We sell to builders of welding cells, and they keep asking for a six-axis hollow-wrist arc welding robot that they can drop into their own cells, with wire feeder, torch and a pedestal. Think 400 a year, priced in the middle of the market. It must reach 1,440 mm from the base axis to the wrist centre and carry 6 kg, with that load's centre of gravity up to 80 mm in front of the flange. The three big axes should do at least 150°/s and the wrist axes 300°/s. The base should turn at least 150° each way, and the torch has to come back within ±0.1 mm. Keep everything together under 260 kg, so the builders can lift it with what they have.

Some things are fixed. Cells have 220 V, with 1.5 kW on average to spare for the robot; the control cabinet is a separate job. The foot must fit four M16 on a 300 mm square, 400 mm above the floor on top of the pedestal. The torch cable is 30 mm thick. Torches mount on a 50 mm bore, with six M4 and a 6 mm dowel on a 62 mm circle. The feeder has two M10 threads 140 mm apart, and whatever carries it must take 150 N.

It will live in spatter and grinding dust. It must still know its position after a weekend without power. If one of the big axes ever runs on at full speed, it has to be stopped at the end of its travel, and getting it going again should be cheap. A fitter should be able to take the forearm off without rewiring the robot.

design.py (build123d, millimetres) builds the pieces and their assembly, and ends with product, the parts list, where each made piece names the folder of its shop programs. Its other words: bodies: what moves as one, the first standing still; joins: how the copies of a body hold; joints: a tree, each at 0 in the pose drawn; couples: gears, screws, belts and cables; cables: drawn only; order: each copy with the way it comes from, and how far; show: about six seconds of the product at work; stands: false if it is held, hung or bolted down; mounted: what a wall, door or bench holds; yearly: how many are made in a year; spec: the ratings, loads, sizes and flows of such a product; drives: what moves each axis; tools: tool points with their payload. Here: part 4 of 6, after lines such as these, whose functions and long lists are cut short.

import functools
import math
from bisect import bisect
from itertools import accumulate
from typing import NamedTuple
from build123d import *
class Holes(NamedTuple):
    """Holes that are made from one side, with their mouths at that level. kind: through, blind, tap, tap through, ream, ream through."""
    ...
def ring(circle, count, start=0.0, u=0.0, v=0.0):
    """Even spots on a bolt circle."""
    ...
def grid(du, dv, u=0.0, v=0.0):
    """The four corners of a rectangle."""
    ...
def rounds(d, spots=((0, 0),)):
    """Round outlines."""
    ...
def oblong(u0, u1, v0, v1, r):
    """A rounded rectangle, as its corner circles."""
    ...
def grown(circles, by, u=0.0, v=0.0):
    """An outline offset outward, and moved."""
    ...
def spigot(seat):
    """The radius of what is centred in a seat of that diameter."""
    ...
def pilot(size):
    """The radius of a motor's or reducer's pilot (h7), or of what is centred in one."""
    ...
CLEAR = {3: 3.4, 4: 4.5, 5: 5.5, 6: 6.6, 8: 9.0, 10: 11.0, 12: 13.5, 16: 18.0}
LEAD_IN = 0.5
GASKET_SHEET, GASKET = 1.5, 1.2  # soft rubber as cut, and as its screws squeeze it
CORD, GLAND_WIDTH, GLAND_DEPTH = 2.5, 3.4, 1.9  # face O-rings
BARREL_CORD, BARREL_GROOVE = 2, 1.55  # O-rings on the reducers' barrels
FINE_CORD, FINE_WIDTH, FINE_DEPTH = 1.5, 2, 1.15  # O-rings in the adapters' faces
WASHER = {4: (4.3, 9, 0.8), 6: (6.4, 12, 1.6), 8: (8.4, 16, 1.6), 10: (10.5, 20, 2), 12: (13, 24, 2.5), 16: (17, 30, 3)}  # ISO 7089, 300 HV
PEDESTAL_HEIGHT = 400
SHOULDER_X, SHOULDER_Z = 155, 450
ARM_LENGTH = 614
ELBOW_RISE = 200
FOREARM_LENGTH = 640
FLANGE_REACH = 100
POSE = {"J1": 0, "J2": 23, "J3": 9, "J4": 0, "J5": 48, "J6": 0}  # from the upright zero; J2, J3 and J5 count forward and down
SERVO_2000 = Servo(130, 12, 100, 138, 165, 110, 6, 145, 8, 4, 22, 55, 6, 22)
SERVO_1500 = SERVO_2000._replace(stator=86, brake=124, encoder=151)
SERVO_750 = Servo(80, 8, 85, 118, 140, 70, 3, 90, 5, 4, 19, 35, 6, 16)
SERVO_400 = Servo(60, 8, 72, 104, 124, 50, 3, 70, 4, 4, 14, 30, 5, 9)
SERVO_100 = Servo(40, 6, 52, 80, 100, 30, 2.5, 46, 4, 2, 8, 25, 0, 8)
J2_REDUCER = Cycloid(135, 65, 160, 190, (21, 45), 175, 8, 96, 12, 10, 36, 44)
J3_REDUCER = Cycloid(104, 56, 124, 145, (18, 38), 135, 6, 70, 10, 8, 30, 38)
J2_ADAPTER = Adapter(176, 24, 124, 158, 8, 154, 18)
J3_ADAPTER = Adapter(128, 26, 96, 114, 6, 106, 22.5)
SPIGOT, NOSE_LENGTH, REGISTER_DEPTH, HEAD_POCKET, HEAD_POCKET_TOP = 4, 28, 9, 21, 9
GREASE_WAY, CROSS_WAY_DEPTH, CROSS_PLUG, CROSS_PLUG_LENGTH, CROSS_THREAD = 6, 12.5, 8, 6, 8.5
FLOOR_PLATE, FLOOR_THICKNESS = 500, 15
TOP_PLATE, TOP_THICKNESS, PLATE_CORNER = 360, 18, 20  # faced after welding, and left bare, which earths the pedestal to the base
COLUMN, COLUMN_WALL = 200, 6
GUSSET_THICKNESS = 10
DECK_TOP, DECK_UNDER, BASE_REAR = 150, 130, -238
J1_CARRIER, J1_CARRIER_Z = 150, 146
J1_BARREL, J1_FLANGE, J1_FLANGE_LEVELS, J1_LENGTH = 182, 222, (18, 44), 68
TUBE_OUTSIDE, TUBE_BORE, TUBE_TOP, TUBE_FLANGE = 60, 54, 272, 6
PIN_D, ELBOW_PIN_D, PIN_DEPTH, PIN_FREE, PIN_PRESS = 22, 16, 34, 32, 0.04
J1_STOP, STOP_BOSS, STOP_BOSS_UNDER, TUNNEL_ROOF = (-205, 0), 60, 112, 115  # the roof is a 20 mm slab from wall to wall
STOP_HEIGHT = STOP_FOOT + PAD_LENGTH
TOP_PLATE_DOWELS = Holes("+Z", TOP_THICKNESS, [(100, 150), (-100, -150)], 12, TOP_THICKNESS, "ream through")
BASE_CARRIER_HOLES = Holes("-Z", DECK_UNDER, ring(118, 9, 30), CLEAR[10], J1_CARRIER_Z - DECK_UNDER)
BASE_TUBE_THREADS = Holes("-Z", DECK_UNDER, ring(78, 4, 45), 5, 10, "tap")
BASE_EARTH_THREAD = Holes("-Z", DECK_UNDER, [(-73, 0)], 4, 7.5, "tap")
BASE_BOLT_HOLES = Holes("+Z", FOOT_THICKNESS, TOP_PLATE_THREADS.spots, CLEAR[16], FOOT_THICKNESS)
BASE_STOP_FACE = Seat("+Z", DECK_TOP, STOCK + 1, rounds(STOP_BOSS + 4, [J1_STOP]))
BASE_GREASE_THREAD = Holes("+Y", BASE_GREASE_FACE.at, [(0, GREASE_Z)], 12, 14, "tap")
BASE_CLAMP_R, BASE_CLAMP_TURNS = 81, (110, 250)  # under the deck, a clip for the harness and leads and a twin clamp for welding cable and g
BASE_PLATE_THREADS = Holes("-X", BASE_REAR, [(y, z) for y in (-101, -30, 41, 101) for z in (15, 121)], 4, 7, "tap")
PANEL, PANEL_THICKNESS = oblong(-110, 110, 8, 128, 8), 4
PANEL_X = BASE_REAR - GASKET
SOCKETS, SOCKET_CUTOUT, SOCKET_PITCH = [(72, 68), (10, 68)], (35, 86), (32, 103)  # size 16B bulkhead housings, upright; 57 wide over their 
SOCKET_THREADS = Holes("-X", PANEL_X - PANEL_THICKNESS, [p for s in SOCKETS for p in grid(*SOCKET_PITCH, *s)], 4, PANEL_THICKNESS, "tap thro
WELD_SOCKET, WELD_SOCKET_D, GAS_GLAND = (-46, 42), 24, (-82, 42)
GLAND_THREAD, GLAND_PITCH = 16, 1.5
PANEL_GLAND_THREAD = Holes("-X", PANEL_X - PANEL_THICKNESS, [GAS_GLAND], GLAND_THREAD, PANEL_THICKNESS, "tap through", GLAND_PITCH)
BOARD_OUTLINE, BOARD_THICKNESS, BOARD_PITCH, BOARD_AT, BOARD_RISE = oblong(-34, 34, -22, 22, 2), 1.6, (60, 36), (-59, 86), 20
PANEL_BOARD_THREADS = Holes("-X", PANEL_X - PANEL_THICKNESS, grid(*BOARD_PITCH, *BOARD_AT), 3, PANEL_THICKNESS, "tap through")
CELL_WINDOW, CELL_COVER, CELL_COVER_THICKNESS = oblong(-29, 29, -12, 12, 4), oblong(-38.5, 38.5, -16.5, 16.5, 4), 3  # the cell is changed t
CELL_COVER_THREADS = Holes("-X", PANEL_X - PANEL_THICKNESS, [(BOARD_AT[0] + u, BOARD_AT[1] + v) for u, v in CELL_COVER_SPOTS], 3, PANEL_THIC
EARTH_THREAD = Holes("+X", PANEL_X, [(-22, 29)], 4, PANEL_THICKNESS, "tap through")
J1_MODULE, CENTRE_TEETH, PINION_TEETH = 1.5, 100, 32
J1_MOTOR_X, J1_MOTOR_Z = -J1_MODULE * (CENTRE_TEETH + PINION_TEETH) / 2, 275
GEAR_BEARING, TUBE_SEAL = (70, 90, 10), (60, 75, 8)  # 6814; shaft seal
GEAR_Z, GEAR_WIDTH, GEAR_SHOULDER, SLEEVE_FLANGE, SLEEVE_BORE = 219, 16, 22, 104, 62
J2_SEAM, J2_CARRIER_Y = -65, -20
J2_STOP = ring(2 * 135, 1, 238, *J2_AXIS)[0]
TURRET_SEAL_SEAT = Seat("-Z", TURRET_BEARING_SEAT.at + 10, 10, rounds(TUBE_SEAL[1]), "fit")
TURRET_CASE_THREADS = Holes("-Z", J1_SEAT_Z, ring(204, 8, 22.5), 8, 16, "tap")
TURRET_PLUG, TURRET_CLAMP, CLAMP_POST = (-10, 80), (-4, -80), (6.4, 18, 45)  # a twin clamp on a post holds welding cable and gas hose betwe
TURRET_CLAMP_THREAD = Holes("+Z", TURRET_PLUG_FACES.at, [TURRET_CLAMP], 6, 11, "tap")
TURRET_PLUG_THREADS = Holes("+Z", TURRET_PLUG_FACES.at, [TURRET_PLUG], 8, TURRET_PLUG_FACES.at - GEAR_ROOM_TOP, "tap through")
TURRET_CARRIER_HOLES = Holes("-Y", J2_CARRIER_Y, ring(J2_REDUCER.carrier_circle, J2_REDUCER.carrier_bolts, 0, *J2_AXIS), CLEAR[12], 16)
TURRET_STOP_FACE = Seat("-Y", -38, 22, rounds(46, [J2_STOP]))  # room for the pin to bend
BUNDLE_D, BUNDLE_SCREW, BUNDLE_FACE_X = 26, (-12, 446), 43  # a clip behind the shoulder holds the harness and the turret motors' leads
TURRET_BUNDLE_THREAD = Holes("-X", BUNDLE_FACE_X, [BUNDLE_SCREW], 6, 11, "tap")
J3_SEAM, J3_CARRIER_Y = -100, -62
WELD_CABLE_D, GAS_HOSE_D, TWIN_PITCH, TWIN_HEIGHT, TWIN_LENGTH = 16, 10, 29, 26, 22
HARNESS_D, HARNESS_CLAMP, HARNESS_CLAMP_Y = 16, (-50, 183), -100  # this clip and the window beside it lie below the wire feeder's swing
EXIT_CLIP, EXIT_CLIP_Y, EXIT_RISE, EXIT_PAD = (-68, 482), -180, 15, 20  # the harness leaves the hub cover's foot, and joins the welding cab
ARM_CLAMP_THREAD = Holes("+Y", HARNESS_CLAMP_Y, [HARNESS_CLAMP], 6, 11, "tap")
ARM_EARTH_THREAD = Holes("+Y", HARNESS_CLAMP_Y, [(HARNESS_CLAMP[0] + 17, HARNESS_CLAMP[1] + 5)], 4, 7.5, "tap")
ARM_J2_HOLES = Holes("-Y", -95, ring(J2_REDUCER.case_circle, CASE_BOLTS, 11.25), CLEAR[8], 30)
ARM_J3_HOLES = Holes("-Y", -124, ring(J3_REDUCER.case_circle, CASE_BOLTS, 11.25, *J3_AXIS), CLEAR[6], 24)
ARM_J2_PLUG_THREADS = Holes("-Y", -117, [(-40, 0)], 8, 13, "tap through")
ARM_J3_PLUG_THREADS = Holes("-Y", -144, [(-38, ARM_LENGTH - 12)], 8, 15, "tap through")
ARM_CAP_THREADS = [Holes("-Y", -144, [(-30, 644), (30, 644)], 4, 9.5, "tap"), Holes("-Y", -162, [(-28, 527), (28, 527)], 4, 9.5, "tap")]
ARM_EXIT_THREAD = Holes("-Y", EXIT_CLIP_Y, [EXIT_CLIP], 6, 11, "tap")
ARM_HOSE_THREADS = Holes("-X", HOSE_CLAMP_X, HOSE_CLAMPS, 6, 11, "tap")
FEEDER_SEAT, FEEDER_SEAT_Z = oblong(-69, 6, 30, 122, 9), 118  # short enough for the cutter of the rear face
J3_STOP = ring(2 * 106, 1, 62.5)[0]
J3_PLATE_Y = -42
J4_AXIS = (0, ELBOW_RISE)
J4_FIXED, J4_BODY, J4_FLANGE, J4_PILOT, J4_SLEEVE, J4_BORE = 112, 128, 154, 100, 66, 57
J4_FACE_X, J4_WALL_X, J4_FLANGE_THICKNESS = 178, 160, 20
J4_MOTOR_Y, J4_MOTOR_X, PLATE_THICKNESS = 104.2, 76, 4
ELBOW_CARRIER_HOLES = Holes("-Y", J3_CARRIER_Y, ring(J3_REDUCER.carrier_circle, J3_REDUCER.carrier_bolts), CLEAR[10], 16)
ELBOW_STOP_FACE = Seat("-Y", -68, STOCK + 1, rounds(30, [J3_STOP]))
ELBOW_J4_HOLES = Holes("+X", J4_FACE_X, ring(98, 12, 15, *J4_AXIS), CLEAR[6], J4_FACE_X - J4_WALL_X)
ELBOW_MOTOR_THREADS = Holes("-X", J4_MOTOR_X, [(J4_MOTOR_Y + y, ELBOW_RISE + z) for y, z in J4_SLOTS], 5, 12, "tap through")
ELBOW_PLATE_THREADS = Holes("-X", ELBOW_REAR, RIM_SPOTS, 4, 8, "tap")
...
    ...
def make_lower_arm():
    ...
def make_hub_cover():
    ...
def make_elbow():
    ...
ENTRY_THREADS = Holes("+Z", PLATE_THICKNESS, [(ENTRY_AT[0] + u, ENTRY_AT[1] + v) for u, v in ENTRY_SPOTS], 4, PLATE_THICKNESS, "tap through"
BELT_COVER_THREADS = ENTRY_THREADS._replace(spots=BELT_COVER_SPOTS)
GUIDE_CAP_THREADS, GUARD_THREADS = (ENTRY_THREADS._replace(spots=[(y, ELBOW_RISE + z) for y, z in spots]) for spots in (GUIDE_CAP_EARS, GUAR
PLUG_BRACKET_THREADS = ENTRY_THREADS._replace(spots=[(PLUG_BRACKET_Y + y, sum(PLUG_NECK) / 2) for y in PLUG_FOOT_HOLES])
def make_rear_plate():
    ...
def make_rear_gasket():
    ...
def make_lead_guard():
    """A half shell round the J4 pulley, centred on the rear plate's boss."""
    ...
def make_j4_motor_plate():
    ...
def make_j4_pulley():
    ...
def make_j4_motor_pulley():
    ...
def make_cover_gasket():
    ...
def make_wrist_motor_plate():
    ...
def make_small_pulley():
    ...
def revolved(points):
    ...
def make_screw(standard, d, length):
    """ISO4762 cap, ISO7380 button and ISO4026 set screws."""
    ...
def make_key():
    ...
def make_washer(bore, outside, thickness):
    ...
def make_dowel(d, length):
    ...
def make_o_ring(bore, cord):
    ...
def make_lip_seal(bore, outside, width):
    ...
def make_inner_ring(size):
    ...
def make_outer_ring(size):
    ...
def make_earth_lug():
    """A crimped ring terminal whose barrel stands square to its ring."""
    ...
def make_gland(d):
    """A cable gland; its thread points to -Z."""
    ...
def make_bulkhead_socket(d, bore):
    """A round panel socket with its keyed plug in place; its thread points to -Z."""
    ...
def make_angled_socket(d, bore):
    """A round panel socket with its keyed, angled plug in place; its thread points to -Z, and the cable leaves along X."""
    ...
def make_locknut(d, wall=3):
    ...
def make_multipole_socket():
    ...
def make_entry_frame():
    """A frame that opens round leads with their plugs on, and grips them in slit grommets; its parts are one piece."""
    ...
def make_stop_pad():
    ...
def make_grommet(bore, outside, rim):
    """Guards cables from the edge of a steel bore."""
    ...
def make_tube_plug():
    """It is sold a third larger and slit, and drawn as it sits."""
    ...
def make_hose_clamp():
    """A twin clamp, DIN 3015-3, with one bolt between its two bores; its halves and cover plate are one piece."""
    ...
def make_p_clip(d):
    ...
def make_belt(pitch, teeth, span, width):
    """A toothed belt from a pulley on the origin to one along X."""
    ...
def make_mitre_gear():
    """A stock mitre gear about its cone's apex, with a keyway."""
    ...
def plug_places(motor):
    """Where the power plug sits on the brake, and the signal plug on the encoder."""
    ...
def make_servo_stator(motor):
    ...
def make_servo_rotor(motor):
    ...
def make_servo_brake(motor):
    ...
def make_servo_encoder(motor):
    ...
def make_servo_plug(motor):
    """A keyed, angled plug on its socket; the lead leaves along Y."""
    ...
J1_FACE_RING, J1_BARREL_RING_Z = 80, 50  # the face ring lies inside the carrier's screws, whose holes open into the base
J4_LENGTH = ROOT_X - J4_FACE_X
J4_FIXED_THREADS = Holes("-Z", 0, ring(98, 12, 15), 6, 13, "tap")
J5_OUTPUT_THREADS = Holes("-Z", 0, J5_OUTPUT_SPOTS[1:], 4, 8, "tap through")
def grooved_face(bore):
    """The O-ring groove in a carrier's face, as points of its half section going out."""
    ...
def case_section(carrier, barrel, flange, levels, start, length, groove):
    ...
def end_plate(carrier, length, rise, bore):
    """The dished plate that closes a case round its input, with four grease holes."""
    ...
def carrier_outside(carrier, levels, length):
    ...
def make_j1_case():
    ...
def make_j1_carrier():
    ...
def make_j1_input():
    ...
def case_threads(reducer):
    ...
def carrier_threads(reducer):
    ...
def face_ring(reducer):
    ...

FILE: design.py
def make_cycloid_case(reducer):
    with BuildPart() as case:
        revolve(half_section(case_section(reducer.carrier, reducer.barrel, reducer.flange, reducer.levels, 6, reducer.length, reducer.levels[1] + 7)), Axis.Z)
        end_plate(reducer.carrier, reducer.length, 8.5, 10)
        machine(case_threads(reducer))
    return case.part


def make_cycloid_carrier(reducer):
    hub, register, crank = reducer.hub / 2 + 0.05, reducer.register / 2, 0.26 * reducer.carrier
    with BuildPart() as carrier:
        revolve(half_section([(hub, REGISTER_DEPTH), (register, REGISTER_DEPTH), (register, LEAD_IN), (register + LEAD_IN, 0), *grooved_face(face_ring(reducer)), *carrier_outside(reducer.carrier, reducer.levels, reducer.length), (9.3, reducer.length), (9.3, 20), (hub, 20)]), Axis.Z)
        for x in (crank, -crank):
            add(spun([(0, 0), (8, 0), (8, 1), (crank - 9.2, 1), (crank - 9.2, 8), (0, 8)], Pos(x, 0, reducer.length)))
        machine(carrier_threads(reducer))
        add([prism("Z", REGISTER_DEPTH - 1, reducer.length, circles) for circles in rounds(GREASE_WAY, ring(reducer.hub, 2, 90))], mode=Mode.SUBTRACT)  # the grease's way between the discs
    return carrier.part


def input_thread(reducer, motor):
    """For the set screw that keeps an input gear on its shaft, opposite the key."""
    return Holes("-X", -reducer.hub / 2, [(0, -25)], 5, (reducer.hub - motor.shaft) / 2, "tap through")


def make_input_gear(reducer, motor, face):
    """The reducer's input gear, bored and keyed for a motor whose flange lies at z = face."""
    start, end = face + motor.pilot_height + 2, face + motor.shaft_length
    with BuildPart() as gear:
        revolve(half_section(broken([(motor.shaft / 2, start), (reducer.hub / 2, start), (reducer.hub / 2, 19.5), (7.5, 19.5), (7.5, reducer.length + 1), (9, reducer.length + 1), (9, reducer.length + 8), (0, reducer.length + 8), (0, end), (motor.shaft / 2, end)])), Axis.Z)
        add(block(0, keyway(motor), -motor.key / 2, motor.key / 2, start, end), mode=Mode.SUBTRACT)
        machine(input_thread(reducer, motor))
    return gear.part


def make_j4_spline():
    """The fixed circular spline, which is also the crossed roller bearing's inner ring."""
    r = pilot(J4_FIXED)
    with BuildPart() as spline:
        revolve(half_section([(J4_SLEEVE / 2 + 0.03, 0), (r - LEAD_IN, 0), (r, LEAD_IN), (r, 18), (r + 3, 21), (r, 24), (r, 44), (45.1, 44), (45.1, 22), (J4_SLEEVE / 2 + 0.03, 22)]), Axis.Z)
        machine(J4_FIXED_THREADS)
    return spline.part


def make_j4_output():
    """The flexspline with the bearing's outer ring and the front cover."""
    r, shoulder, front = pilot(J4_FIXED) + 0.05, J4_LENGTH - J4_FLANGE_THICKNESS, pilot(J4_PILOT)
    inside = [(J4_BORE / 2, J4_LENGTH + 4), (J4_BORE / 2, 66), (44.3, 66), (44.3, 24), (45, 24), (45, 46), (r, 46), (r, 24), (r + 3, 21), (r, 18)]
    with BuildPart() as output:
        revolve(half_section([(r, 8), (J4_BODY / 2, 8), (J4_BODY / 2, shoulder), (J4_FLANGE / 2, shoulder), (J4_FLANGE / 2, J4_LENGTH), (front, J4_LENGTH), (front, J4_LENGTH + 4), *inside]), Axis.Z)
        machine(Holes("+Z", J4_LENGTH, FOREARM_ROOT_THREADS.spots, CLEAR[5], J4_FLANGE_THICKNESS))
    return output.part


def make_j4_generator():
    r = spigot(J4_SLEEVE)
    with BuildPart() as generator:
        revolve(half_section([(J4_BORE / 2, -24), (r - LEAD_IN, -24), (r, LEAD_IN - 24), (r, 25), (44.2, 25), (44.2, 39), (r, 39), (r, 65), (J4_BORE / 2, 65)]), Axis.Z)
        add([block(x, x + 2, -10, 10, -18, -6) for x in (J4_SLEEVE / 2 - 0.5, -J4_SLEEVE / 2 - 1.5)], mode=Mode.SUBTRACT)  # flats for the pulley's set screws
    return generator.part


def make_j5_output():
    r = spigot(J5_OUTPUT)
    with BuildPart() as output:
        revolve(half_section([(0, 0), (r - LEAD_IN, 0), (r, LEAD_IN), (r, 9.5), (20, 9.5), (20, 12), (21.5, 13.5), (20, 15), (20, 21), (19.3, 21), (19.3, 9), (0, 9)]), Axis.Z)
        machine(J5_OUTPUT_THREADS, Holes("-Z", 0, J5_OUTPUT_SPOTS[:1], 4, 5.5))
    return output.part


def make_j5_case():
    r, floor = spigot(J5_PILOT), POCKET_FLOOR - J5_FACE_Y
    with BuildPart() as case:
        revolve(half_section([(20.05, 10), (r, 10), (r, floor), (J5_FLANGE / 2, floor), (J5_FLANGE / 2, floor + 5), (28, floor + 5), (28, 25), (SHAFT / 2 + 0.02, 25), (SHAFT / 2 + 0.02, 21.5), (20.05, 21.5), (20.05, 15), (21.55, 13.5), (20.05, 12)]), Axis.Z)
        machine(Holes("+Z", floor + 5, J5_CASE_SPOTS, CLEAR[3], 5))
    return case.part


def make_j5_generator():
    r = spigot(SHAFT)
    with BuildPart() as generator:
        revolve(half_section([(0, 14), (19.2, 14), (19.2, 21), (r, 21), (r, 40.5), (r - LEAD_IN, 41), (0, 41)]), Axis.Z)
        add(block(FLAT, SHAFT, -SHAFT, SHAFT, 25.5, 41), mode=Mode.SUBTRACT)
    return generator.part


# Welding gear

FEEDER_THREADS = Holes("-Z", 0, [(x - FEEDER_AT[0], y) for x, y in FEEDER_BOLTS], 10, 16, "tap")
WIRE_Z = ELBOW_RISE - FEEDER_AT[2]
FEEDER_FITTINGS = [(-84, 110, 9), (-60, 48, 6), (-80, 146, 6), (-90, 76, 7)]  # on its back: the lead's plug, the valve hose's nipples, the gas inlet
FEEDER_TERMINAL = (109, -82, 36)  # the welding cable's, on its front
SENSOR_THREAD = Holes("+X", 24, [(0, SENSOR_END - 12)], 6, 9, "tap through")
NECK_END_PLACE = Pos(0, -NECK_RADIUS, TORCH_END + NECK_STRAIGHT) * Rot(NECK_ANGLE, 0, 0) * Pos(0, NECK_RADIUS, NECK_END)


def make_feeder():
    """A four-roll wire feeder: motor housing on the right, rolls on the left under the lid."""
    _, hinge_y, hinge_z = LID_HINGE
    with BuildPart() as feeder:
        add(layered("X", [(x, grown(oblong(-112, -28, 12, 170, 12), -inset)) for x, inset in ((-120, 8), (-113, 0), (80, 0), (103, 9))], ruled=True))
        add([prism("Y", -62, 44, oblong(-104, 104, 0, 44, 5)), block(-96, 104, -30, -16, 40, 168)])
        add([prism("Y", -16, 8, [(x, WIRE_Z + z, 16.5)]) for x, z in grid(52, 34)])
        add([prism("Z", WIRE_Z + 30, WIRE_Z + 78, [(x, -8, 10)]) for x in (-58, 58)])  # pressure knobs
        add([prism("X", 70, 120, [(0, WIRE_Z, 24)]), prism("X", -124, -70, [(-4, WIRE_Z + 40, 13)])])  # torch socket and wire inlet
        add([spun(broken(tube(0, 2 * r, -4, 14), 1.5), facing("-X", -120, y, z)) for y, z, r in FEEDER_FITTINGS])
        add(spun(broken(tube(0, 24, -10, 0), 1.5), facing("+X", *FEEDER_TERMINAL)))
        add(spun(broken(tube(0, 30, -2, 12), 2), facing("+Z", 170, 10, -50)))  # the knob on top
        add([spun(tube(0, 9, -4, 1), facing("-Y", -112, *spot)) for spot in grid(160, 112, -16, 92)], mode=Mode.SUBTRACT)  # the housing's screws
        add([prism("X", x, x + 12, [(hinge_y, hinge_z, 5), (hinge_y - 6, hinge_z - 16, 6)]) for x in (-72, 60)])
        add(prism("X", -66, 66, [(hinge_y, hinge_z, 2)]))
        add([prism("Y", -113, -110, oblong(-70, 50, z, z + 4, 1.9)) for z in (30, 40, 50)], mode=Mode.SUBTRACT)  # louvres
        machine(FEEDER_THREADS)
    return feeder.part


def make_feeder_lid():
    """The lid, shut, about its hinge."""
    with BuildPart() as lid:
        add(prism("X", -92, 116, oblong(7, 76, -128, 4, 10)))
        add([prism("X", -89, 113, oblong(-10, 73, -140, 1, 8)), block(-100, 120, 0, 73, -140, -110)], mode=Mode.SUBTRACT)
        with BuildSketch(Plane.YZ.offset(-100)):
            Polygon((0, -12), (44, -22), (73, -122), (0, -122), align=None)
        extrude(amount=230, mode=Mode.SUBTRACT)
        add(prism("Y", 70, 80, oblong(-48, 66, -106, -34, 12)), mode=Mode.SUBTRACT)  # window
        add(prism("Y", 75, 81, oblong(-6, 26, -126, -110, 4)))  # latch
        add([prism("X", -59.8, 59.8, [(0, 0, 4.5)]), block(-59.8, 59.8, 0, 18, 1, 4)])
        add(prism("X", -60, 60, [(0, 0, 2.03)]), mode=Mode.SUBTRACT)
    return lid.part


def make_bolt_sleeve():
    return revolved([(2.1, -SENSOR_FLANGE + 0.5), (2.9, -SENSOR_FLANGE + 0.5), (2.9, 0), (4.5, 0), (4.5, 2), (2.1, 2)])


def make_conduit_coupling():
    """The quick coupling that plugs into the wire drum, which stands apart and is left out."""
    return revolved(broken([(2, 0), (8, 0), (8, 14), (COUPLING_D / 2, 14), (COUPLING_D / 2, 44), (6, 44), (6, COUPLING_LENGTH), (2, COUPLING_LENGTH)], 1))


def make_sensor_flange():
    top = INSULATOR_THICKNESS + SENSOR_FLANGE
    with BuildPart() as flange:
        revolve(half_section(broken([(SENSOR_PILOT / 2, INSULATOR_THICKNESS), (37, INSULATOR_THICKNESS), (37, top), (25, top), (25, 26), (17, 26), (17, top - 2), (SENSOR_PILOT / 2, top - 2)])), Axis.Z)
        machine(Holes("+Z", top, FLANGE_THREADS.spots, 6, SENSOR_FLANGE), Holes("+Z", top, SENSOR_DOWEL.spots, SENSOR_DOWEL.d + 0.02, SENSOR_FLANGE))
    return flange.part

def make_shock_sensor():
    bellows = [p for z in (58, 66, 74) for p in ((24, z), (20, z + 3), (20, z + 5), (24, z + 8))][:-1]
    with BuildPart() as sensor:
        revolve(half_section([(17, 26), (24, 26), *bellows, (24, 82), (24, SENSOR_END), (TORCH_SHANK / 2, SENSOR_END), (TORCH_SHANK / 2, 80), (17, 80)]), Axis.Z)
        add(block(-TORCH_SHANK / 2 - 3, 0, -TORCH_KEY / 2, TORCH_KEY / 2, 86, SENSOR_END), mode=Mode.SUBTRACT)
        machine(SENSOR_THREAD)
    return sensor.part


def make_torch_body():
    r = spigot(TORCH_SHANK)
    with BuildPart() as body:
        revolve(half_section(broken([(2, 80.5), (r, 80.5), (r, SENSOR_END), (20, SENSOR_END), (20, 128), (16, 132), (16, 160), (21, 164), (21, 200), (12, 206), (2, 206)])), Axis.Z)
        add(block(-r - 2.5, -10, -pilot(TORCH_KEY), pilot(TORCH_KEY), 88, SENSOR_END))  # the key that aims the neck
        add(block(TORCH_FLAT, r, -8, 8, 87, 97), mode=Mode.SUBTRACT)
        add([prism("Y", 10, 27, [(0, z, 5)]) for z in (116, 190)])  # nipples of the gas bypass
    return body.part


def make_torch_nut():
    with BuildPart() as nut:
        with BuildSketch(Plane.XY.offset(206)):
            RegularPolygon(17, 8)
            Circle(2, mode=Mode.SUBTRACT)
        extrude(amount=TORCH_END - 206)
    return nut.part


def make_torch_neck():
    with BuildPart() as neck:
        revolve(half_section(tube(4, 17, TORCH_END, TORCH_END + NECK_STRAIGHT)), Axis.Z)
        revolve(neck.faces().sort_by(Axis.Z)[-1], Axis((0, -NECK_RADIUS, TORCH_END + NECK_STRAIGHT), (1, 0, 0)), NECK_ANGLE)
        add(spun(tube(4, 17, -NECK_END, 0), NECK_END_PLACE))
    return neck.part


def make_gas_nozzle():
    return revolved([(4.1, 0), (11, 0), (11, NOZZLE_LENGTH - 20), (8.5, NOZZLE_LENGTH), (7, NOZZLE_LENGTH), (9, NOZZLE_LENGTH - 20), (9, 10), (4.1, 10)])


def make_contact_tip():
    return revolved([(0.6, 0), (4, 0), (4, NOZZLE_LENGTH - 8), (2.5, NOZZLE_LENGTH + 1), (0.6, NOZZLE_LENGTH + 1)])



PEDESTAL = Rot(0, 0, -90)
BASE = PEDESTAL * Pos(0, 0, PEDESTAL_HEIGHT)
TURRET = BASE * Rot(0, 0, POSE["J1"])
ARM = TURRET * Pos(SHOULDER_X, 0, SHOULDER_Z) * Rot(0, POSE["J2"], 0)
ELBOW = ARM * Pos(0, 0, ARM_LENGTH) * Rot(0, POSE["J3"], 0)
FORE = ELBOW * Pos(FOREARM_LENGTH, 0, ELBOW_RISE) * Rot(POSE["J4"], 0, 0)
WRIST = FORE * Rot(0, POSE["J5"], 0)
TOOL = WRIST * Rot(POSE["J6"], 0, 0) * facing("+X", FLANGE_REACH)
FRAMES = {"base": BASE, "turret": TURRET, "lower arm": ARM, "elbow": ELBOW, "forearm": FORE, "wrist": WRIST, "flange": TOOL}


def toward(a, b):
    """The turn about Z that points X from one spot to another."""
    return Rot(0, 0, math.degrees(math.atan2(b[1] - a[1], b[0] - a[0])))


PANEL_OUTSIDE, PLATE_Y = PANEL_X - PANEL_THICKNESS, POCKET_FLOOR + PLATE_THICKNESS
BOARD_X, BELT_COVER_X = PANEL_X + BOARD_RISE, REAR_OUTSIDE - GASKET - BELT_COVER_THICKNESS
SQUEEZED = Pos(0, 0, (GASKET - GASKET_SHEET) / 2)  # a gasket in its gap
CENTRE = TURRET * Rot(0, 0, 180 / CENTRE_TEETH)  # half a tooth on, into mesh
J1_GEARBOX = Pos(0, 0, J1_CARRIER_Z)
J2_GEARBOX, J3_GEARBOX = facing("-Y", J2_CARRIER_Y), facing("-Y", J3_CARRIER_Y)
J2_FIXED = TURRET * Pos(SHOULDER_X, 0, SHOULDER_Z)
J2_INPUT, J3_INPUT = J2_FIXED * J2_GEARBOX * Rot(0, 0, 90), ELBOW * J3_GEARBOX * Rot(0, 0, 90)
J4_GEARBOX, J5_GEARBOX = facing("+X", J4_FACE_X, *J4_AXIS), facing("+Y", J5_FACE_Y)
J2_MOTOR_Y, J3_MOTOR_Y = J2_ADAPTER.thickness, J3_PLATE_Y + J3_ADAPTER.thickness
MOTOR_1 = TURRET * facing("-Z", J1_MOTOR_Z, J1_MOTOR_X) * Rot(0, 0, -90)
MOTOR_2 = J2_FIXED * facing("-Y", J2_MOTOR_Y) * Rot(0, 0, 90)
MOTOR_3 = ELBOW * facing("-Y", J3_MOTOR_Y) * Rot(0, 0, 90)
MOTOR_4 = ELBOW * facing("-X", J4_MOTOR_X, J4_MOTOR_Y, ELBOW_RISE) * Rot(0, 0, 90)
MOTOR_5 = FORE * facing("+Y", POCKET_FLOOR, *J5_MOTOR) * Rot(0, 0, 90)
MOTOR_6 = FORE * facing("-Y", -POCKET_FLOOR, *J6_MOTOR) * Rot(0, 0, -90)
MOTORS = {1: (SERVO_1500, MOTOR_1), 2: (SERVO_2000, MOTOR_2), 3: (SERVO_750, MOTOR_3), 4: (SERVO_400, MOTOR_4), 5: (SERVO_100, MOTOR_5), 6: (SERVO_100, MOTOR_6)}
PLUG_TURNS = {1: 0, 2: 0, 3: 0, 4: 140, 5: 0, 6: 180}
PLUGS = {n: [place * seat * Rot(PLUG_TURNS[n], 0, 0) for seat in plug_places(motor)] for n, (motor, place) in MOTORS.items()}
PINION = TURRET * Pos(J1_MOTOR_X, 0, PINION_Z) * Rot(0, 0, 90)
J4_HUB = ELBOW * facing("+X", J4_BELT_X, *J4_AXIS)
J4_DRIVER = ELBOW * facing("+X", J4_BELT_X, J4_MOTOR_Y, ELBOW_RISE) * Rot(0, 0, -90)
J5_HUB = FORE * facing("+Y", J5_BELT_Y)
J5_DRIVER = MOTOR_5 * Pos(0, 0, J5_BELT_Y - POCKET_FLOOR)
J6_DRIVER = MOTOR_6 * Pos(0, 0, J6_BELT_Y[1] - POCKET_FLOOR) * Rot(180, 0, 0)
IDLER_AXIS = FORE * facing("-Y", -PLATE_Y, *IDLER)
J6_INPUT, COUNTER = WRIST * facing("-Y", COUNTER_Y), WRIST * facing("+X", 0, COUNTER_Y)
TRUNNION_AXIS, SPINDLE_AXIS, GEAR_CASE = WRIST * facing("-Y", -CHEEK_Y), TOOL * Pos(0, 0, -FLANGE_REACH) * Rot(0, 0, HALF_TOOTH), WRIST * facing("+X", 0)
MITRES = [J6_INPUT, COUNTER]
BELTS = {
    "J4 belt": (5, J4_TEETH, J4_MOTOR_Y, WIDE_BELT),
    "J5 belt": (3, J5_TEETH, math.hypot(*J5_MOTOR), NARROW_BELT),
    "J6 motor belt": (3, J6_MOTOR_TEETH, math.dist(J6_MOTOR, IDLER), NARROW_BELT),
    "J6 wrist belt": (3, J6_TEETH, math.hypot(*IDLER), WIDE_BELT),
}


def on(frame, holes, rise=0.0):
    """A place over each hole of a pattern, that far above its mouth."""
    return [frame * facing(holes.side, holes.at, *spot) * Pos(0, 0, rise) for spot in holes.spots]


def under(frame, holes):
    """A place under each through hole of a pattern, pointing away."""
    return [place * Rot(180, 0, 0) for place in on(frame, holes, -holes.depth)]


def bearing_on(frame, patterns, length, *radii):
    """Places for set screws of that length whose tips bear on a shaft at those radii."""
    return [on(frame, holes, r + length - abs(holes.at))[0] for holes, r in zip(patterns, radii)]


def on_rear_plate(holes, rise):
    """A place behind each thread of a pattern in the elbow's rear plate."""
    return on(ELBOW, holes._replace(side="-X", at=REAR_OUTSIDE), rise)


def flange_screws(number):
    motor, place = MOTORS[number]
    return [place * facing("-Z", -motor.flange, *spot) for spot in ring(motor.bolt_circle, motor.bolts, 45)]


STOP_PINS = [frame * facing(face.side, face.at, *spot) for frame, face, spot in ((BASE, BASE_STOP_FACE, J1_STOP), (TURRET, TURRET_STOP_FACE, J2_STOP), (ELBOW, ELBOW_STOP_FACE, J3_STOP))]
STOPS = [place * Pos(0, 0, PIN_FREE) for place in STOP_PINS]
STOP_SCREWS = [place * Pos(0, 0, STOP_HEIGHT + WASHER[12][2]) for place in STOPS]
J1_PLUGS, HUB_PLUGS, PLUG_WASHER = on(TURRET, TURRET_PLUG_THREADS), on(ARM, ARM_J2_PLUG_THREADS) + on(ARM, ARM_J3_PLUG_THREADS), 1
ADAPTERS = [(J2_FIXED * facing("+Y", 0), J2_ADAPTER), (ELBOW * facing("+Y", J3_PLATE_Y), J3_ADAPTER)]
INLETS, CROSS_PLUGS = [on(place, adapter_inlet(adapter))[0] for place, adapter in ADAPTERS], [place * cross_way(adapter) * Pos(0, 0, -0.2) for place, adapter in ADAPTERS]
BASE_CLAMPS = [BASE * Rot(0, 0, turn) * facing("-Z", DECK_UNDER, BASE_CLAMP_R) for turn in BASE_CLAMP_TURNS]
ELBOW_CLAMPS = [place * Rot(0, 0, 90) for place in on(ELBOW, BRACKET_THREADS._replace(side="-X", at=REAR_OUTSIDE - PLATE_THICKNESS))]
BUNDLE_CLIPS = [*on(TURRET, TURRET_BUNDLE_THREAD), BASE_CLAMPS[0]]
HARNESS_CLIPS = [on(ARM, ARM_CLAMP_THREAD)[0] * Rot(0, 0, 90), on(ARM, ARM_EXIT_THREAD)[0] * Rot(0, 0, 90 - EXIT_RISE), ELBOW_CLAMPS[0] * Pos(0, 0, CLIP_SPACER[2])]
HARNESS_CLIPS += [place * Rot(0, 0, -90) for place in on(ELBOW * Pos(0, 0, FEEDER_SEAT_Z), TRAY_CLIP_THREADS)]
TWIN_CLAMPS = [*on(ARM, ARM_HOSE_THREADS), BASE_CLAMPS[1] * Rot(0, 0, 180), *on(TURRET, TURRET_CLAMP_THREAD, CLAMP_POST[2]), ELBOW_CLAMPS[1]]
PLUG_BRACKET = ELBOW * facing("-Y", PLUG_BRACKET_Y)
COUPLINGS = [ELBOW * facing("+Y", PLUG_BRACKET_Y, *spot) for spot in COUPLING_SPOTS]
WRIST_PLUGS = [place for holes in WRIST_PLUG_THREADS for place in on(WRIST, holes)]
EARTHS = [on(BASE, EARTH_THREAD)[0], on(BASE, BASE_EARTH_THREAD)[0] * Rot(0, 0, 180), on(ARM, ARM_EARTH_THREAD)[0]]  # on bare, faced metal
WASHERS = {  # name: thread, places
    "Foot washer": (16, on(BASE, BASE_BOLT_HOLES)),
    "J2 case washer": (8, on(ARM, ARM_J2_HOLES)),
    "J3 case washer": (6, on(ARM, ARM_J3_HOLES)),
    "J3 carrier washer": (10, under(ELBOW, ELBOW_CARRIER_HOLES)),
    "J4 spline washer": (6, under(ELBOW, ELBOW_J4_HOLES)),
    "Feeder washer": (10, on(ELBOW * Pos(*FEEDER_AT), FEEDER_THREADS, TRAY_THICKNESS)),
    "Torch washer": (4, on(TOOL, INSULATOR_HOLES, SENSOR_FLANGE + 2)),
}


def washers(name):
    d, places = WASHERS[name]
    return [place * make_washer(*WASHER[d]) for place in places]


def over(name):
    """The places of the screws that bear on those washers."""
    d, places = WASHERS[name]
    return [place * Pos(0, 0, WASHER[d][2]) for place in places]


# Cap screws are class 12.9. All have a locking patch, which also seals those in through threads; the grease plugs seal on copper rings instead.
CAP_HEAD, BUTTON, GRUB = "ISO4762", "ISO7380", "ISO4026"
SCREWS = {  # name: body, standard, thread, length, places
    "Foot bolt": ("base", CAP_HEAD, 16, 40, over("Foot washer")),
    "J1 carrier screw": ("base", CAP_HEAD, 10, 30, on(BASE, BASE_CARRIER_HOLES)),
    "Cable tube screw": ("base", CAP_HEAD, 5, 14, on(BASE, BASE_TUBE_THREADS, TUBE_FLANGE)),
    "J1 stop screw": ("base", CAP_HEAD, 12, 20, STOP_SCREWS[:1]),
    "Connector plate screw": ("base", CAP_HEAD, 4, 10, on(BASE, BASE_PLATE_THREADS, GASKET + PANEL_THICKNESS)),
    "Socket screw": ("base", CAP_HEAD, 4, 8, on(BASE, SOCKET_THREADS, 4)),
    "Board screw": ("base", CAP_HEAD, 3, 25, on(BASE, PANEL_BOARD_THREADS._replace(side="+X", at=BOARD_X + BOARD_THICKNESS))),
    "Battery cover screw": ("base", CAP_HEAD, 3, 8, on(BASE, CELL_COVER_THREADS, GASKET + CELL_COVER_THICKNESS)),
    "Earth screw": ("base", CAP_HEAD, 4, 6, [EARTHS[0] * Pos(0, 0, 2)]),
    "Base earth screw": ("base", CAP_HEAD, 4, 8, [EARTHS[1] * Pos(0, 0, 2)]),
    "J1 case screw": ("turret", CAP_HEAD, 8, 40, on(TURRET, TURRET_CASE_THREADS, J1_FLANGE_LEVELS[1] - J1_FLANGE_LEVELS[0])),
    "Centre gear screw": ("J1 gear", CAP_HEAD, 5, 12, on(CENTRE * Pos(0, 0, GEAR_Z), CENTRE_GEAR_HOLES)),
    "Pinion set screw": ("J1 rotor", GRUB, 6, 6, bearing_on(PINION, [PINION_THREAD], 6, keyway(SERVO_1500) - 0.3)),
    "J1 motor screw": ("turret", CAP_HEAD, 8, 25, flange_screws(1)),
    "J1 grease plug": ("turret", BUTTON, 8, 10, [place * Pos(0, 0, PLUG_WASHER) for place in J1_PLUGS]),
    "J2 grease plug": ("turret", BUTTON, 8, 10, [INLETS[0] * Pos(0, 0, PLUG_WASHER)]),
    "J3 grease plug": ("elbow", BUTTON, 8, 10, [INLETS[1] * Pos(0, 0, PLUG_WASHER)]),
    "J2 cross plug": ("turret", GRUB, CROSS_PLUG, CROSS_PLUG_LENGTH, CROSS_PLUGS[:1]),
    "J3 cross plug": ("elbow", GRUB, CROSS_PLUG, CROSS_PLUG_LENGTH, CROSS_PLUGS[1:]),
    "Base grease plug": ("base", CAP_HEAD, 12, 12, on(BASE, BASE_GREASE_THREAD, PLUG_WASHER)),
    "Base clip screw": ("base", CAP_HEAD, 6, 12, [BUNDLE_CLIPS[1] * Pos(0, 0, 3)]),
    "Base clamp screw": ("base", CAP_HEAD, 6, 35, [TWIN_CLAMPS[2] * Pos(0, 0, TWIN_HEIGHT)]),
    "Turret clamp screw": ("turret", CAP_HEAD, 6, 80, [TWIN_CLAMPS[3] * Pos(0, 0, TWIN_HEIGHT)]),
    "J2 carrier screw": ("turret", CAP_HEAD, 12, 35, under(TURRET, TURRET_CARRIER_HOLES)),
    "J2 adapter screw": ("turret", CAP_HEAD, 8, 40, on(J2_FIXED * facing("+Y", 0), adapter_holes(J2_ADAPTER, SERVO_2000)[0])),
    "J2 gear set screw": ("J2 rotor", GRUB, 5, 5, bearing_on(J2_INPUT, [input_thread(J2_REDUCER, SERVO_2000)], 5, spigot(SERVO_2000.shaft))),
    "J2 motor screw": ("turret", CAP_HEAD, 8, 25, flange_screws(2)),
    "J2 stop screw": ("turret", CAP_HEAD, 12, 20, STOP_SCREWS[1:2]),
    "Bundle clip screw": ("turret", CAP_HEAD, 6, 12, on(TURRET, TURRET_BUNDLE_THREAD, 3)),
    "J2 case screw": ("lower arm", CAP_HEAD, 8, 45, over("J2 case washer")),
    "J3 case screw": ("lower arm", CAP_HEAD, 6, 40, over("J3 case washer")),
    "Hub grease plug": ("lower arm", BUTTON, 8, 10, [place * Pos(0, 0, PLUG_WASHER) for place in HUB_PLUGS]),
    "Hub cover screw": ("lower arm", CAP_HEAD, 4, 12, [place for holes in ARM_CAP_THREADS for place in on(ARM, holes, 4)]),
    "Hose clamp screw": ("lower arm", CAP_HEAD, 6, 35, on(ARM, ARM_HOSE_THREADS, TWIN_HEIGHT)),
    "Harness clip screw": ("lower arm", CAP_HEAD, 6, 12, on(ARM, ARM_CLAMP_THREAD, 3) + on(ARM, ARM_EXIT_THREAD, 3)),
    "Arm earth screw": ("lower arm", CAP_HEAD, 4, 8, [EARTHS[2] * Pos(0, 0, 2)]),
    "J3 carrier screw": ("elbow", CAP_HEAD, 10, 30, over("J3 carrier washer")),
    "J3 adapter screw": ("elbow", CAP_HEAD, 6, 40, on(ELBOW * facing("+Y", J3_PLATE_Y), adapter_holes(J3_ADAPTER, SERVO_750)[0])),
    "J3 gear set screw": ("J3 rotor", GRUB, 5, 5, bearing_on(J3_INPUT, [input_thread(J3_REDUCER, SERVO_750)], 5, spigot(SERVO_750.shaft))),
    "J3 motor screw": ("elbow", CAP_HEAD, 5, 16, flange_screws(3)),
    "J3 stop screw": ("elbow", CAP_HEAD, 12, 20, STOP_SCREWS[2:]),
    "J4 spline screw": ("elbow", CAP_HEAD, 6, 30, over("J4 spline washer")),
    "J4 motor screw": ("elbow", CAP_HEAD, 4, 12, flange_screws(4)),
    "J4 plate screw": ("elbow", CAP_HEAD, 5, 14, on(ELBOW, ELBOW_MOTOR_THREADS, PLATE_THICKNESS)),
    "J4 driver set screw": ("J4 rotor", GRUB, 4, 4, bearing_on(J4_DRIVER, [J4_MOTOR_PULLEY_THREAD], 4, keyway(SERVO_400) - 0.3)),
    "J4 pulley set screw": ("J4 input", GRUB, 4, 5, [place for holes in J4_PULLEY_THREADS for place in on(J4_HUB, holes, -0.5)]),
    "Rear plate screw": ("elbow", CAP_HEAD, 4, 12, on_rear_plate(ELBOW_PLATE_THREADS, 0)[2:]),
    "Cable bracket screw": ("elbow", CAP_HEAD, 4, 16, on_rear_plate(ELBOW_PLATE_THREADS, PLATE_THICKNESS)[:2]),
    "Elbow clip screw": ("elbow", CAP_HEAD, 6, 16, [HARNESS_CLIPS[2] * Pos(0, 0, 3)]),
    "Elbow clamp screw": ("elbow", CAP_HEAD, 6, 30, [TWIN_CLAMPS[4] * Pos(0, 0, TWIN_HEIGHT)]),
    "Tray clip screw": ("elbow", CAP_HEAD, 6, 8, [place * Pos(0, 0, 3) for place in HARNESS_CLIPS[3:]]),
    "Belt cover screw": ("elbow", CAP_HEAD, 4, 8, on_rear_plate(BELT_COVER_THREADS, GASKET + BELT_COVER_THICKNESS)),
    "Guide cap screw": ("elbow", CAP_HEAD, 4, 8, on_rear_plate(GUIDE_CAP_THREADS, EAR_THICKNESS)),
    "Plug bracket screw": ("elbow", CAP_HEAD, 4, 8, on_rear_plate(PLUG_BRACKET_THREADS, PLUG_SHEET)),
    "Guard screw": ("elbow", CAP_HEAD, 4, 8, on(ELBOW, GUARD_THREADS._replace(side="+X", at=REAR_PLATE_X), EAR_THICKNESS)),
    "Entry frame screw": ("elbow", CAP_HEAD, 4, 16, on_rear_plate(ENTRY_THREADS, ENTRY_THICKNESS)),
    "Tray screw": ("elbow", CAP_HEAD, 6, 14, on(ELBOW, ELBOW_FEEDER_THREADS, TRAY_THICKNESS)),
    "Feeder bolt": ("elbow", CAP_HEAD, 10, 20, over("Feeder washer")),
    "J4 output screw": ("forearm", CAP_HEAD, 5, 30, on(FORE, FOREARM_ROOT_THREADS, J4_FLANGE_THICKNESS)),
    "J5 case screw": ("forearm", CAP_HEAD, 3, 10, on(FORE, LEFT_PRONG["wrist threads"], 5)),
    "Bearing holder screw": ("forearm", CAP_HEAD, 3, 10, on(FORE, RIGHT_PRONG["wrist threads"], 5)),
    "J5 motor screw": ("forearm", CAP_HEAD, 4, 10, flange_screws(5)),
    "J6 motor screw": ("forearm", CAP_HEAD, 4, 10, flange_screws(6)),
    "J5 plate screw": ("forearm", CAP_HEAD, 4, 10, on(FORE, LEFT_PRONG["motor plate threads"], PLATE_THICKNESS)),
    "J6 plate screw": ("forearm", CAP_HEAD, 4, 10, on(FORE, RIGHT_PRONG["motor plate threads"], PLATE_THICKNESS)),
    "Idler seat screw": ("forearm", CAP_HEAD, 4, 10, on(FORE, FOREARM_IDLER_THREADS, PLATE_THICKNESS)),
    "Idler end screw": ("J6 idler", CAP_HEAD, 3, 8, [IDLER_AXIS * facing("-Z", IDLER_BEARING_Z - 1)]),
    "J5 driver set screw": ("J5 rotor", GRUB, 3, 5, bearing_on(J5_DRIVER, SMALL_PULLEY_THREADS, 5, FLAT, spigot(SHAFT))),
    "J6 driver set screw": ("J6 rotor", GRUB, 3, 5, bearing_on(J6_DRIVER, SMALL_PULLEY_THREADS, 5, FLAT, spigot(SHAFT))),
    "J5 pulley set screw": ("J5 input", GRUB, 3, 5, bearing_on(J5_HUB, J5_PULLEY_THREADS, 5, FLAT, spigot(SHAFT))),
    "Left cover screw": ("forearm", CAP_HEAD, 4, 16, on(FORE, LEFT_PRONG["cover threads"], GASKET + COVER_SCREW_SEAT)),
    "Right cover screw": ("forearm", CAP_HEAD, 4, 16, on(FORE, RIGHT_PRONG["cover threads"], GASKET + COVER_SCREW_SEAT)),
    "J5 output screw": ("wrist", CAP_HEAD, 4, 20, under(WRIST, WRIST_J5_HOLES)),
    "Trunnion screw": ("wrist", CAP_HEAD, 3, 20, on(TRUNNION_AXIS, TRUNNION_HOLES)),
    "Sleeve set screw": ("wrist", GRUB, 4, 10, on(WRIST, WRIST_LOCK_THREADS, ECCENTRIC + LOCK_FLAT + 10 - WRIST_LOCK_THREADS.at)),
    "Wrist grease plug": ("wrist", BUTTON, 6, 8, [place * Pos(0, 0, PLUG_WASHER) for place in WRIST_PLUGS]),
    "Wrist cap screw": ("wrist", CAP_HEAD, 5, 20, on(WRIST, CAP_HOLES)),
    "Input mitre screw": ("J6 input", CAP_HEAD, 3, 8, [J6_INPUT * facing("-Z", MITRE_FRONT - 1)]),
    "Counter mitre screw": ("J6 counter", CAP_HEAD, 3, 8, [COUNTER * facing("-Z", MITRE_FRONT - 1)]),
    "Flange screw": ("flange", CAP_HEAD, 4, 20, on(TOOL, FLANGE_HOLES)),
    "Torch screw": ("flange", CAP_HEAD, 4, 25, over("Torch washer")),
    "Torch clamp screw": ("flange", GRUB, 6, 8, bearing_on(TOOL, [SENSOR_THREAD], 8, TORCH_FLAT)),
}


def screws(name):
    _, standard, d, length, places = SCREWS[name]
    return [place * make_screw(standard, d, length) for place in places]


if __name__ == "__main__":
    gusset, stop_pin, stop_pad, cover_gasket, motor_plate, small_pulley, mitre_gear = make_gusset(), make_stop_pin(), make_stop_pad(), make_cover_gasket(), make_wrist_motor_plate(), make_small_pulley(), make_mitre_gear()
    multipole_socket, hose_clamp, bolt_sleeve, earth_lug, key = make_multipole_socket(), make_hose_clamp(), make_bolt_sleeve(), make_earth_lug(), make_key()
    assembly = Compound(children=[
        PEDESTAL * make_floor_plate(),  # Floor plate-1
        PEDESTAL * Pos(0, 0, FLOOR_THICKNESS) * make_column(),  # Column-1
        *[Rot(0, 0, turn) * facing("-Y", GUSSET_THICKNESS / 2, COLUMN / 2, FLOOR_THICKNESS) * gusset for turn in (0, 90, 180, 270)],  # Gusset
        BASE * Pos(0, 0, -TOP_THICKNESS) * make_top_plate(),  # Top plate-1
        *[BASE * Pos(*spot, -TOP_THICKNESS) * make_dowel(TOP_PLATE_DOWELS.d, 30) for spot in TOP_PLATE_DOWELS.spots],  # Base dowel

        BASE * make_base(),  # Base-1
        BASE * Pos(0, 0, DECK_UNDER) * make_cable_tube(),  # Cable tube-1
        *[BASE * facing(*end) * make_grommet(TUBE_BORE, TUBE_OUTSIDE, 2.5) for end in (("+Z", TUBE_TOP), ("-Z", DECK_UNDER - TUBE_FLANGE))],  # Tube grommet
        BASE * Pos(0, 0, DECK_UNDER) * make_tube_plug(),  # Tube plug-1
        BASE * Pos(0, 0, DECK_UNDER + GLAND_DEPTH / 2) * make_o_ring(TUBE_OUTSIDE, CORD),  # Tube O-ring-1
        BASE * facing("+X", PANEL_X) * SQUEEZED * make_connector_gasket(),  # Connector gasket-1
        BASE * facing("+X", PANEL_OUTSIDE) * make_connector_plate(),  # Connector plate-1
        BASE * facing("-X", PANEL_OUTSIDE, *SOCKETS[0]) * multipole_socket,  # Power socket-1
        BASE * facing("-X", PANEL_OUTSIDE, *SOCKETS[1]) * multipole_socket,  # Encoder socket-1
        BASE * facing("-X", PANEL_OUTSIDE, *WELD_SOCKET) * make_bulkhead_socket(WELD_SOCKET_D, 16.4),  # Welding socket-1
        BASE * facing("+X", PANEL_X, *WELD_SOCKET) * make_locknut(WELD_SOCKET_D),  # Welding socket nut-1

        on(BASE, PANEL_GLAND_THREAD)[0] * make_gland(GLAND_THREAD),  # Gas gland-1
        *[BASE * facing("+X", PANEL_X, *spot) * make_washer(3.2, 6, BOARD_RISE) for spot in PANEL_BOARD_THREADS.spots],  # Board spacer
        BASE * facing("-X", BOARD_X + BOARD_THICKNESS, *BOARD_AT) * make_battery_board(),  # Battery board-1
        BASE * facing("-X", PANEL_OUTSIDE, *BOARD_AT) * SQUEEZED * make_battery_gasket(),  # Battery gasket-1
        BASE * facing("-X", PANEL_OUTSIDE - GASKET, *BOARD_AT) * make_battery_cover(),  # Battery cover-1
        *[place * make_washer(4.3, 8, 1) for place in EARTHS],  # Earth washer
        *[place * Pos(0, 0, 1) * earth_lug for place in EARTHS],  # Earth lug
        BASE * facing("+X", COUPLING_AT[0] - COUPLING_LENGTH, COUPLING_AT[1], COUPLING_D / 2 - PEDESTAL_HEIGHT) * make_conduit_coupling(),  # Conduit coupling-1

        BASE * J1_GEARBOX * make_j1_carrier(),  # J1 reducer carrier-1
        TURRET * J1_GEARBOX * make_j1_case(),  # J1 reducer case-1
        CENTRE * J1_GEARBOX * make_j1_input(),  # J1 reducer input-1
        BASE * J1_GEARBOX * Pos(0, 0, GLAND_DEPTH / 2) * make_o_ring(J1_FACE_RING, CORD),  # J1 carrier O-ring-1
        TURRET * J1_GEARBOX * Pos(0, 0, J1_BARREL_RING_Z) * make_o_ring(J1_BARREL - 3.5, BARREL_CORD),  # J1 case O-ring-1
        CENTRE * Pos(0, 0, GEAR_Z) * make_centre_gear(),  # Centre gear-1
        CENTRE * Pos(0, 0, GEAR_Z + GEAR_SHOULDER) * make_inner_ring(GEAR_BEARING),  # Gear bearing inner-1
        TURRET * Pos(0, 0, GEAR_Z + GEAR_SHOULDER) * make_outer_ring(GEAR_BEARING),  # Gear bearing outer-1
        TURRET * facing("-Z", TURRET_SEAL_SEAT.at) * make_lip_seal(*TUBE_SEAL),  # Tube seal-1
        TURRET * make_turret(),  # Turret-1
        *[place * make_p_clip(BUNDLE_D) for place in BUNDLE_CLIPS],  # Bundle clip
        on(TURRET, TURRET_CLAMP_THREAD)[0] * make_washer(*CLAMP_POST),  # Clamp post-1
        PINION * make_j1_pinion(),  # J1 pinion-1
        MOTOR_1 * Pos(0, 0, GLAND_DEPTH / 2) * make_o_ring(SERVO_1500.pilot, CORD),  # J1 motor O-ring-1
        MOTOR_1 * make_servo_stator(SERVO_1500),  # J1 motor-1
        MOTOR_1 * make_servo_rotor(SERVO_1500),  # J1 rotor-1
        MOTOR_1 * make_servo_brake(SERVO_1500),  # J1 brake-1
        MOTOR_1 * make_servo_encoder(SERVO_1500),  # J1 encoder-1
        *[place * make_servo_plug(SERVO_1500) for place in PLUGS[1]],  # J1 plug

        J2_FIXED * J2_GEARBOX * make_cycloid_carrier(J2_REDUCER),  # J2 reducer carrier-1
        ARM * J2_GEARBOX * make_cycloid_case(J2_REDUCER),  # J2 reducer case-1
        J2_INPUT * make_input_gear(J2_REDUCER, SERVO_2000, J2_CARRIER_Y - J2_MOTOR_Y),  # J2 input gear-1
        J2_FIXED * J2_GEARBOX * Pos(0, 0, GLAND_DEPTH / 2) * make_o_ring(face_ring(J2_REDUCER), CORD),  # J2 carrier O-ring-1
        ARM * J2_GEARBOX * Pos(0, 0, J2_REDUCER.levels[1] + 7) * make_o_ring(J2_REDUCER.barrel - 3.5, BARREL_CORD),  # J2 case O-ring-1
        J2_FIXED * facing("+Y", 0) * make_j2_adapter(),  # J2 adapter-1
        J2_FIXED * facing("+Y", -GLAND_DEPTH / 2) * make_o_ring(J2_ADAPTER.spigot, CORD),  # J2 adapter O-ring-1
        MOTOR_2 * Pos(0, 0, FINE_DEPTH / 2) * make_o_ring(motor_ring(SERVO_2000), FINE_CORD),  # J2 motor O-ring-1
        MOTOR_2 * make_servo_stator(SERVO_2000),  # J2 motor-1
        MOTOR_2 * make_servo_rotor(SERVO_2000),  # J2 rotor-1
        MOTOR_2 * make_servo_brake(SERVO_2000),  # J2 brake-1
        MOTOR_2 * make_servo_encoder(SERVO_2000),  # J2 encoder-1
        *[place * make_servo_plug(SERVO_2000) for place in PLUGS[2]],  # J2 plug

        ARM * make_lower_arm(),  # Lower arm-1
        ARM * make_hub_cover(),  # Hub cover-1
        *[place * hose_clamp for place in TWIN_CLAMPS],  # Hose clamp
        *[place * make_p_clip(HARNESS_D) for place in HARNESS_CLIPS],  # Harness clip

        ELBOW * make_elbow(),  # Elbow-1
        ELBOW * J3_GEARBOX * make_cycloid_carrier(J3_REDUCER),  # J3 reducer carrier-1
        ARM * Pos(0, 0, ARM_LENGTH) * J3_GEARBOX * make_cycloid_case(J3_REDUCER),  # J3 reducer case-1
        J3_INPUT * make_input_gear(J3_REDUCER, SERVO_750, J3_CARRIER_Y - J3_MOTOR_Y),  # J3 input gear-1
        ELBOW * J3_GEARBOX * Pos(0, 0, GLAND_DEPTH / 2) * make_o_ring(face_ring(J3_REDUCER), CORD),  # J3 carrier O-ring-1
        ELBOW * J3_GEARBOX * Pos(0, 0, J3_REDUCER.levels[1] + 7) * make_o_ring(J3_REDUCER.barrel - 3.5, BARREL_CORD),  # J3 case O-ring-1
        ELBOW * facing("+Y", J3_PLATE_Y) * make_j3_adapter(),  # J3 adapter-1
        ELBOW * facing("+Y", J3_PLATE_Y - GLAND_DEPTH / 2) * make_o_ring(J3_ADAPTER.spigot, CORD),  # J3 adapter O-ring-1
        MOTOR_3 * Pos(0, 0, FINE_DEPTH / 2) * make_o_ring(motor_ring(SERVO_750), FINE_CORD),  # J3 motor O-ring-1
        MOTOR_3 * make_servo_stator(SERVO_750),  # J3 motor-1
        MOTOR_3 * make_servo_rotor(SERVO_750),  # J3 rotor-1
        MOTOR_3 * make_servo_brake(SERVO_750),  # J3 brake-1
        MOTOR_3 * make_servo_encoder(SERVO_750),  # J3 encoder-1
        *[place * make_servo_plug(SERVO_750) for place in PLUGS[3]],  # J3 plug

        ELBOW * J4_GEARBOX * make_j4_spline(),  # J4 circular spline-1
        FORE * facing("+X", ROOT - J4_LENGTH) * make_j4_output(),  # J4 flexspline-1
        ELBOW * J4_GEARBOX * make_j4_generator(),  # J4 wave generator-1
        J4_HUB * make_j4_pulley(),  # J4 pulley-1
        J4_HUB * Pos(0, 0, J4_JOURNAL) * make_inner_ring(PULLEY_BEARING),  # Pulley bearing inner-1
        J4_HUB * Pos(0, 0, J4_JOURNAL) * make_outer_ring(PULLEY_BEARING),  # Pulley bearing outer-1
        J4_DRIVER * make_j4_motor_pulley(),  # J4 motor pulley-1
        J4_DRIVER * Pos(0, 0, 1) * Rot(0, 0, -90) * make_belt(*BELTS["J4 belt"]),  # J4 belt-1
        ELBOW * facing("+X", J4_MOTOR_X - PLATE_THICKNESS, J4_MOTOR_Y, ELBOW_RISE) * make_j4_motor_plate(),  # J4 motor plate-1
        MOTOR_4 * make_servo_stator(SERVO_400),  # J4 motor-1
        MOTOR_4 * make_servo_rotor(SERVO_400),  # J4 rotor-1
        MOTOR_4 * make_servo_brake(SERVO_400),  # J4 brake-1
        MOTOR_4 * make_servo_encoder(SERVO_400),  # J4 encoder-1
        *[place * make_servo_plug(SERVO_400) for place in PLUGS[4]],  # J4 plug
        ELBOW * facing("+X", REAR_PLATE_X) * SQUEEZED * make_rear_gasket(),  # Rear gasket-1
        ELBOW * facing("+X", REAR_OUTSIDE) * make_rear_plate(),  # Rear plate-1
        ELBOW * facing("-X", REAR_OUTSIDE, *HARNESS_SOCKET) * Rot(0, 0, PLUG_NOSE_TURNS[0]) * make_angled_socket(HARNESS_SOCKET_D, HARNESS_D),  # Harness socket-1
        ELBOW * facing("+X", REAR_PLATE_X, *HARNESS_SOCKET) * make_locknut(HARNESS_SOCKET_D),  # Harness socket nut-1
        ELBOW * facing("-X", REAR_OUTSIDE, *SIGNAL_SOCKET) * Rot(0, 0, PLUG_NOSE_TURNS[1]) * make_angled_socket(SIGNAL_SOCKET_D, SIGNAL_BRANCH_D),  # Signal socket-1
        ELBOW * facing("+X", REAR_PLATE_X, *SIGNAL_SOCKET) * make_locknut(SIGNAL_SOCKET_D),  # Signal socket nut-1
        ELBOW * facing("+X", REAR_OUTSIDE - ENTRY_THICKNESS, *ENTRY_AT) * make_entry_frame(),  # Entry frame-1
        ELBOW * facing("+X", REAR_PLATE_X, *J4_AXIS) * make_lead_guard(),  # Lead guard-1
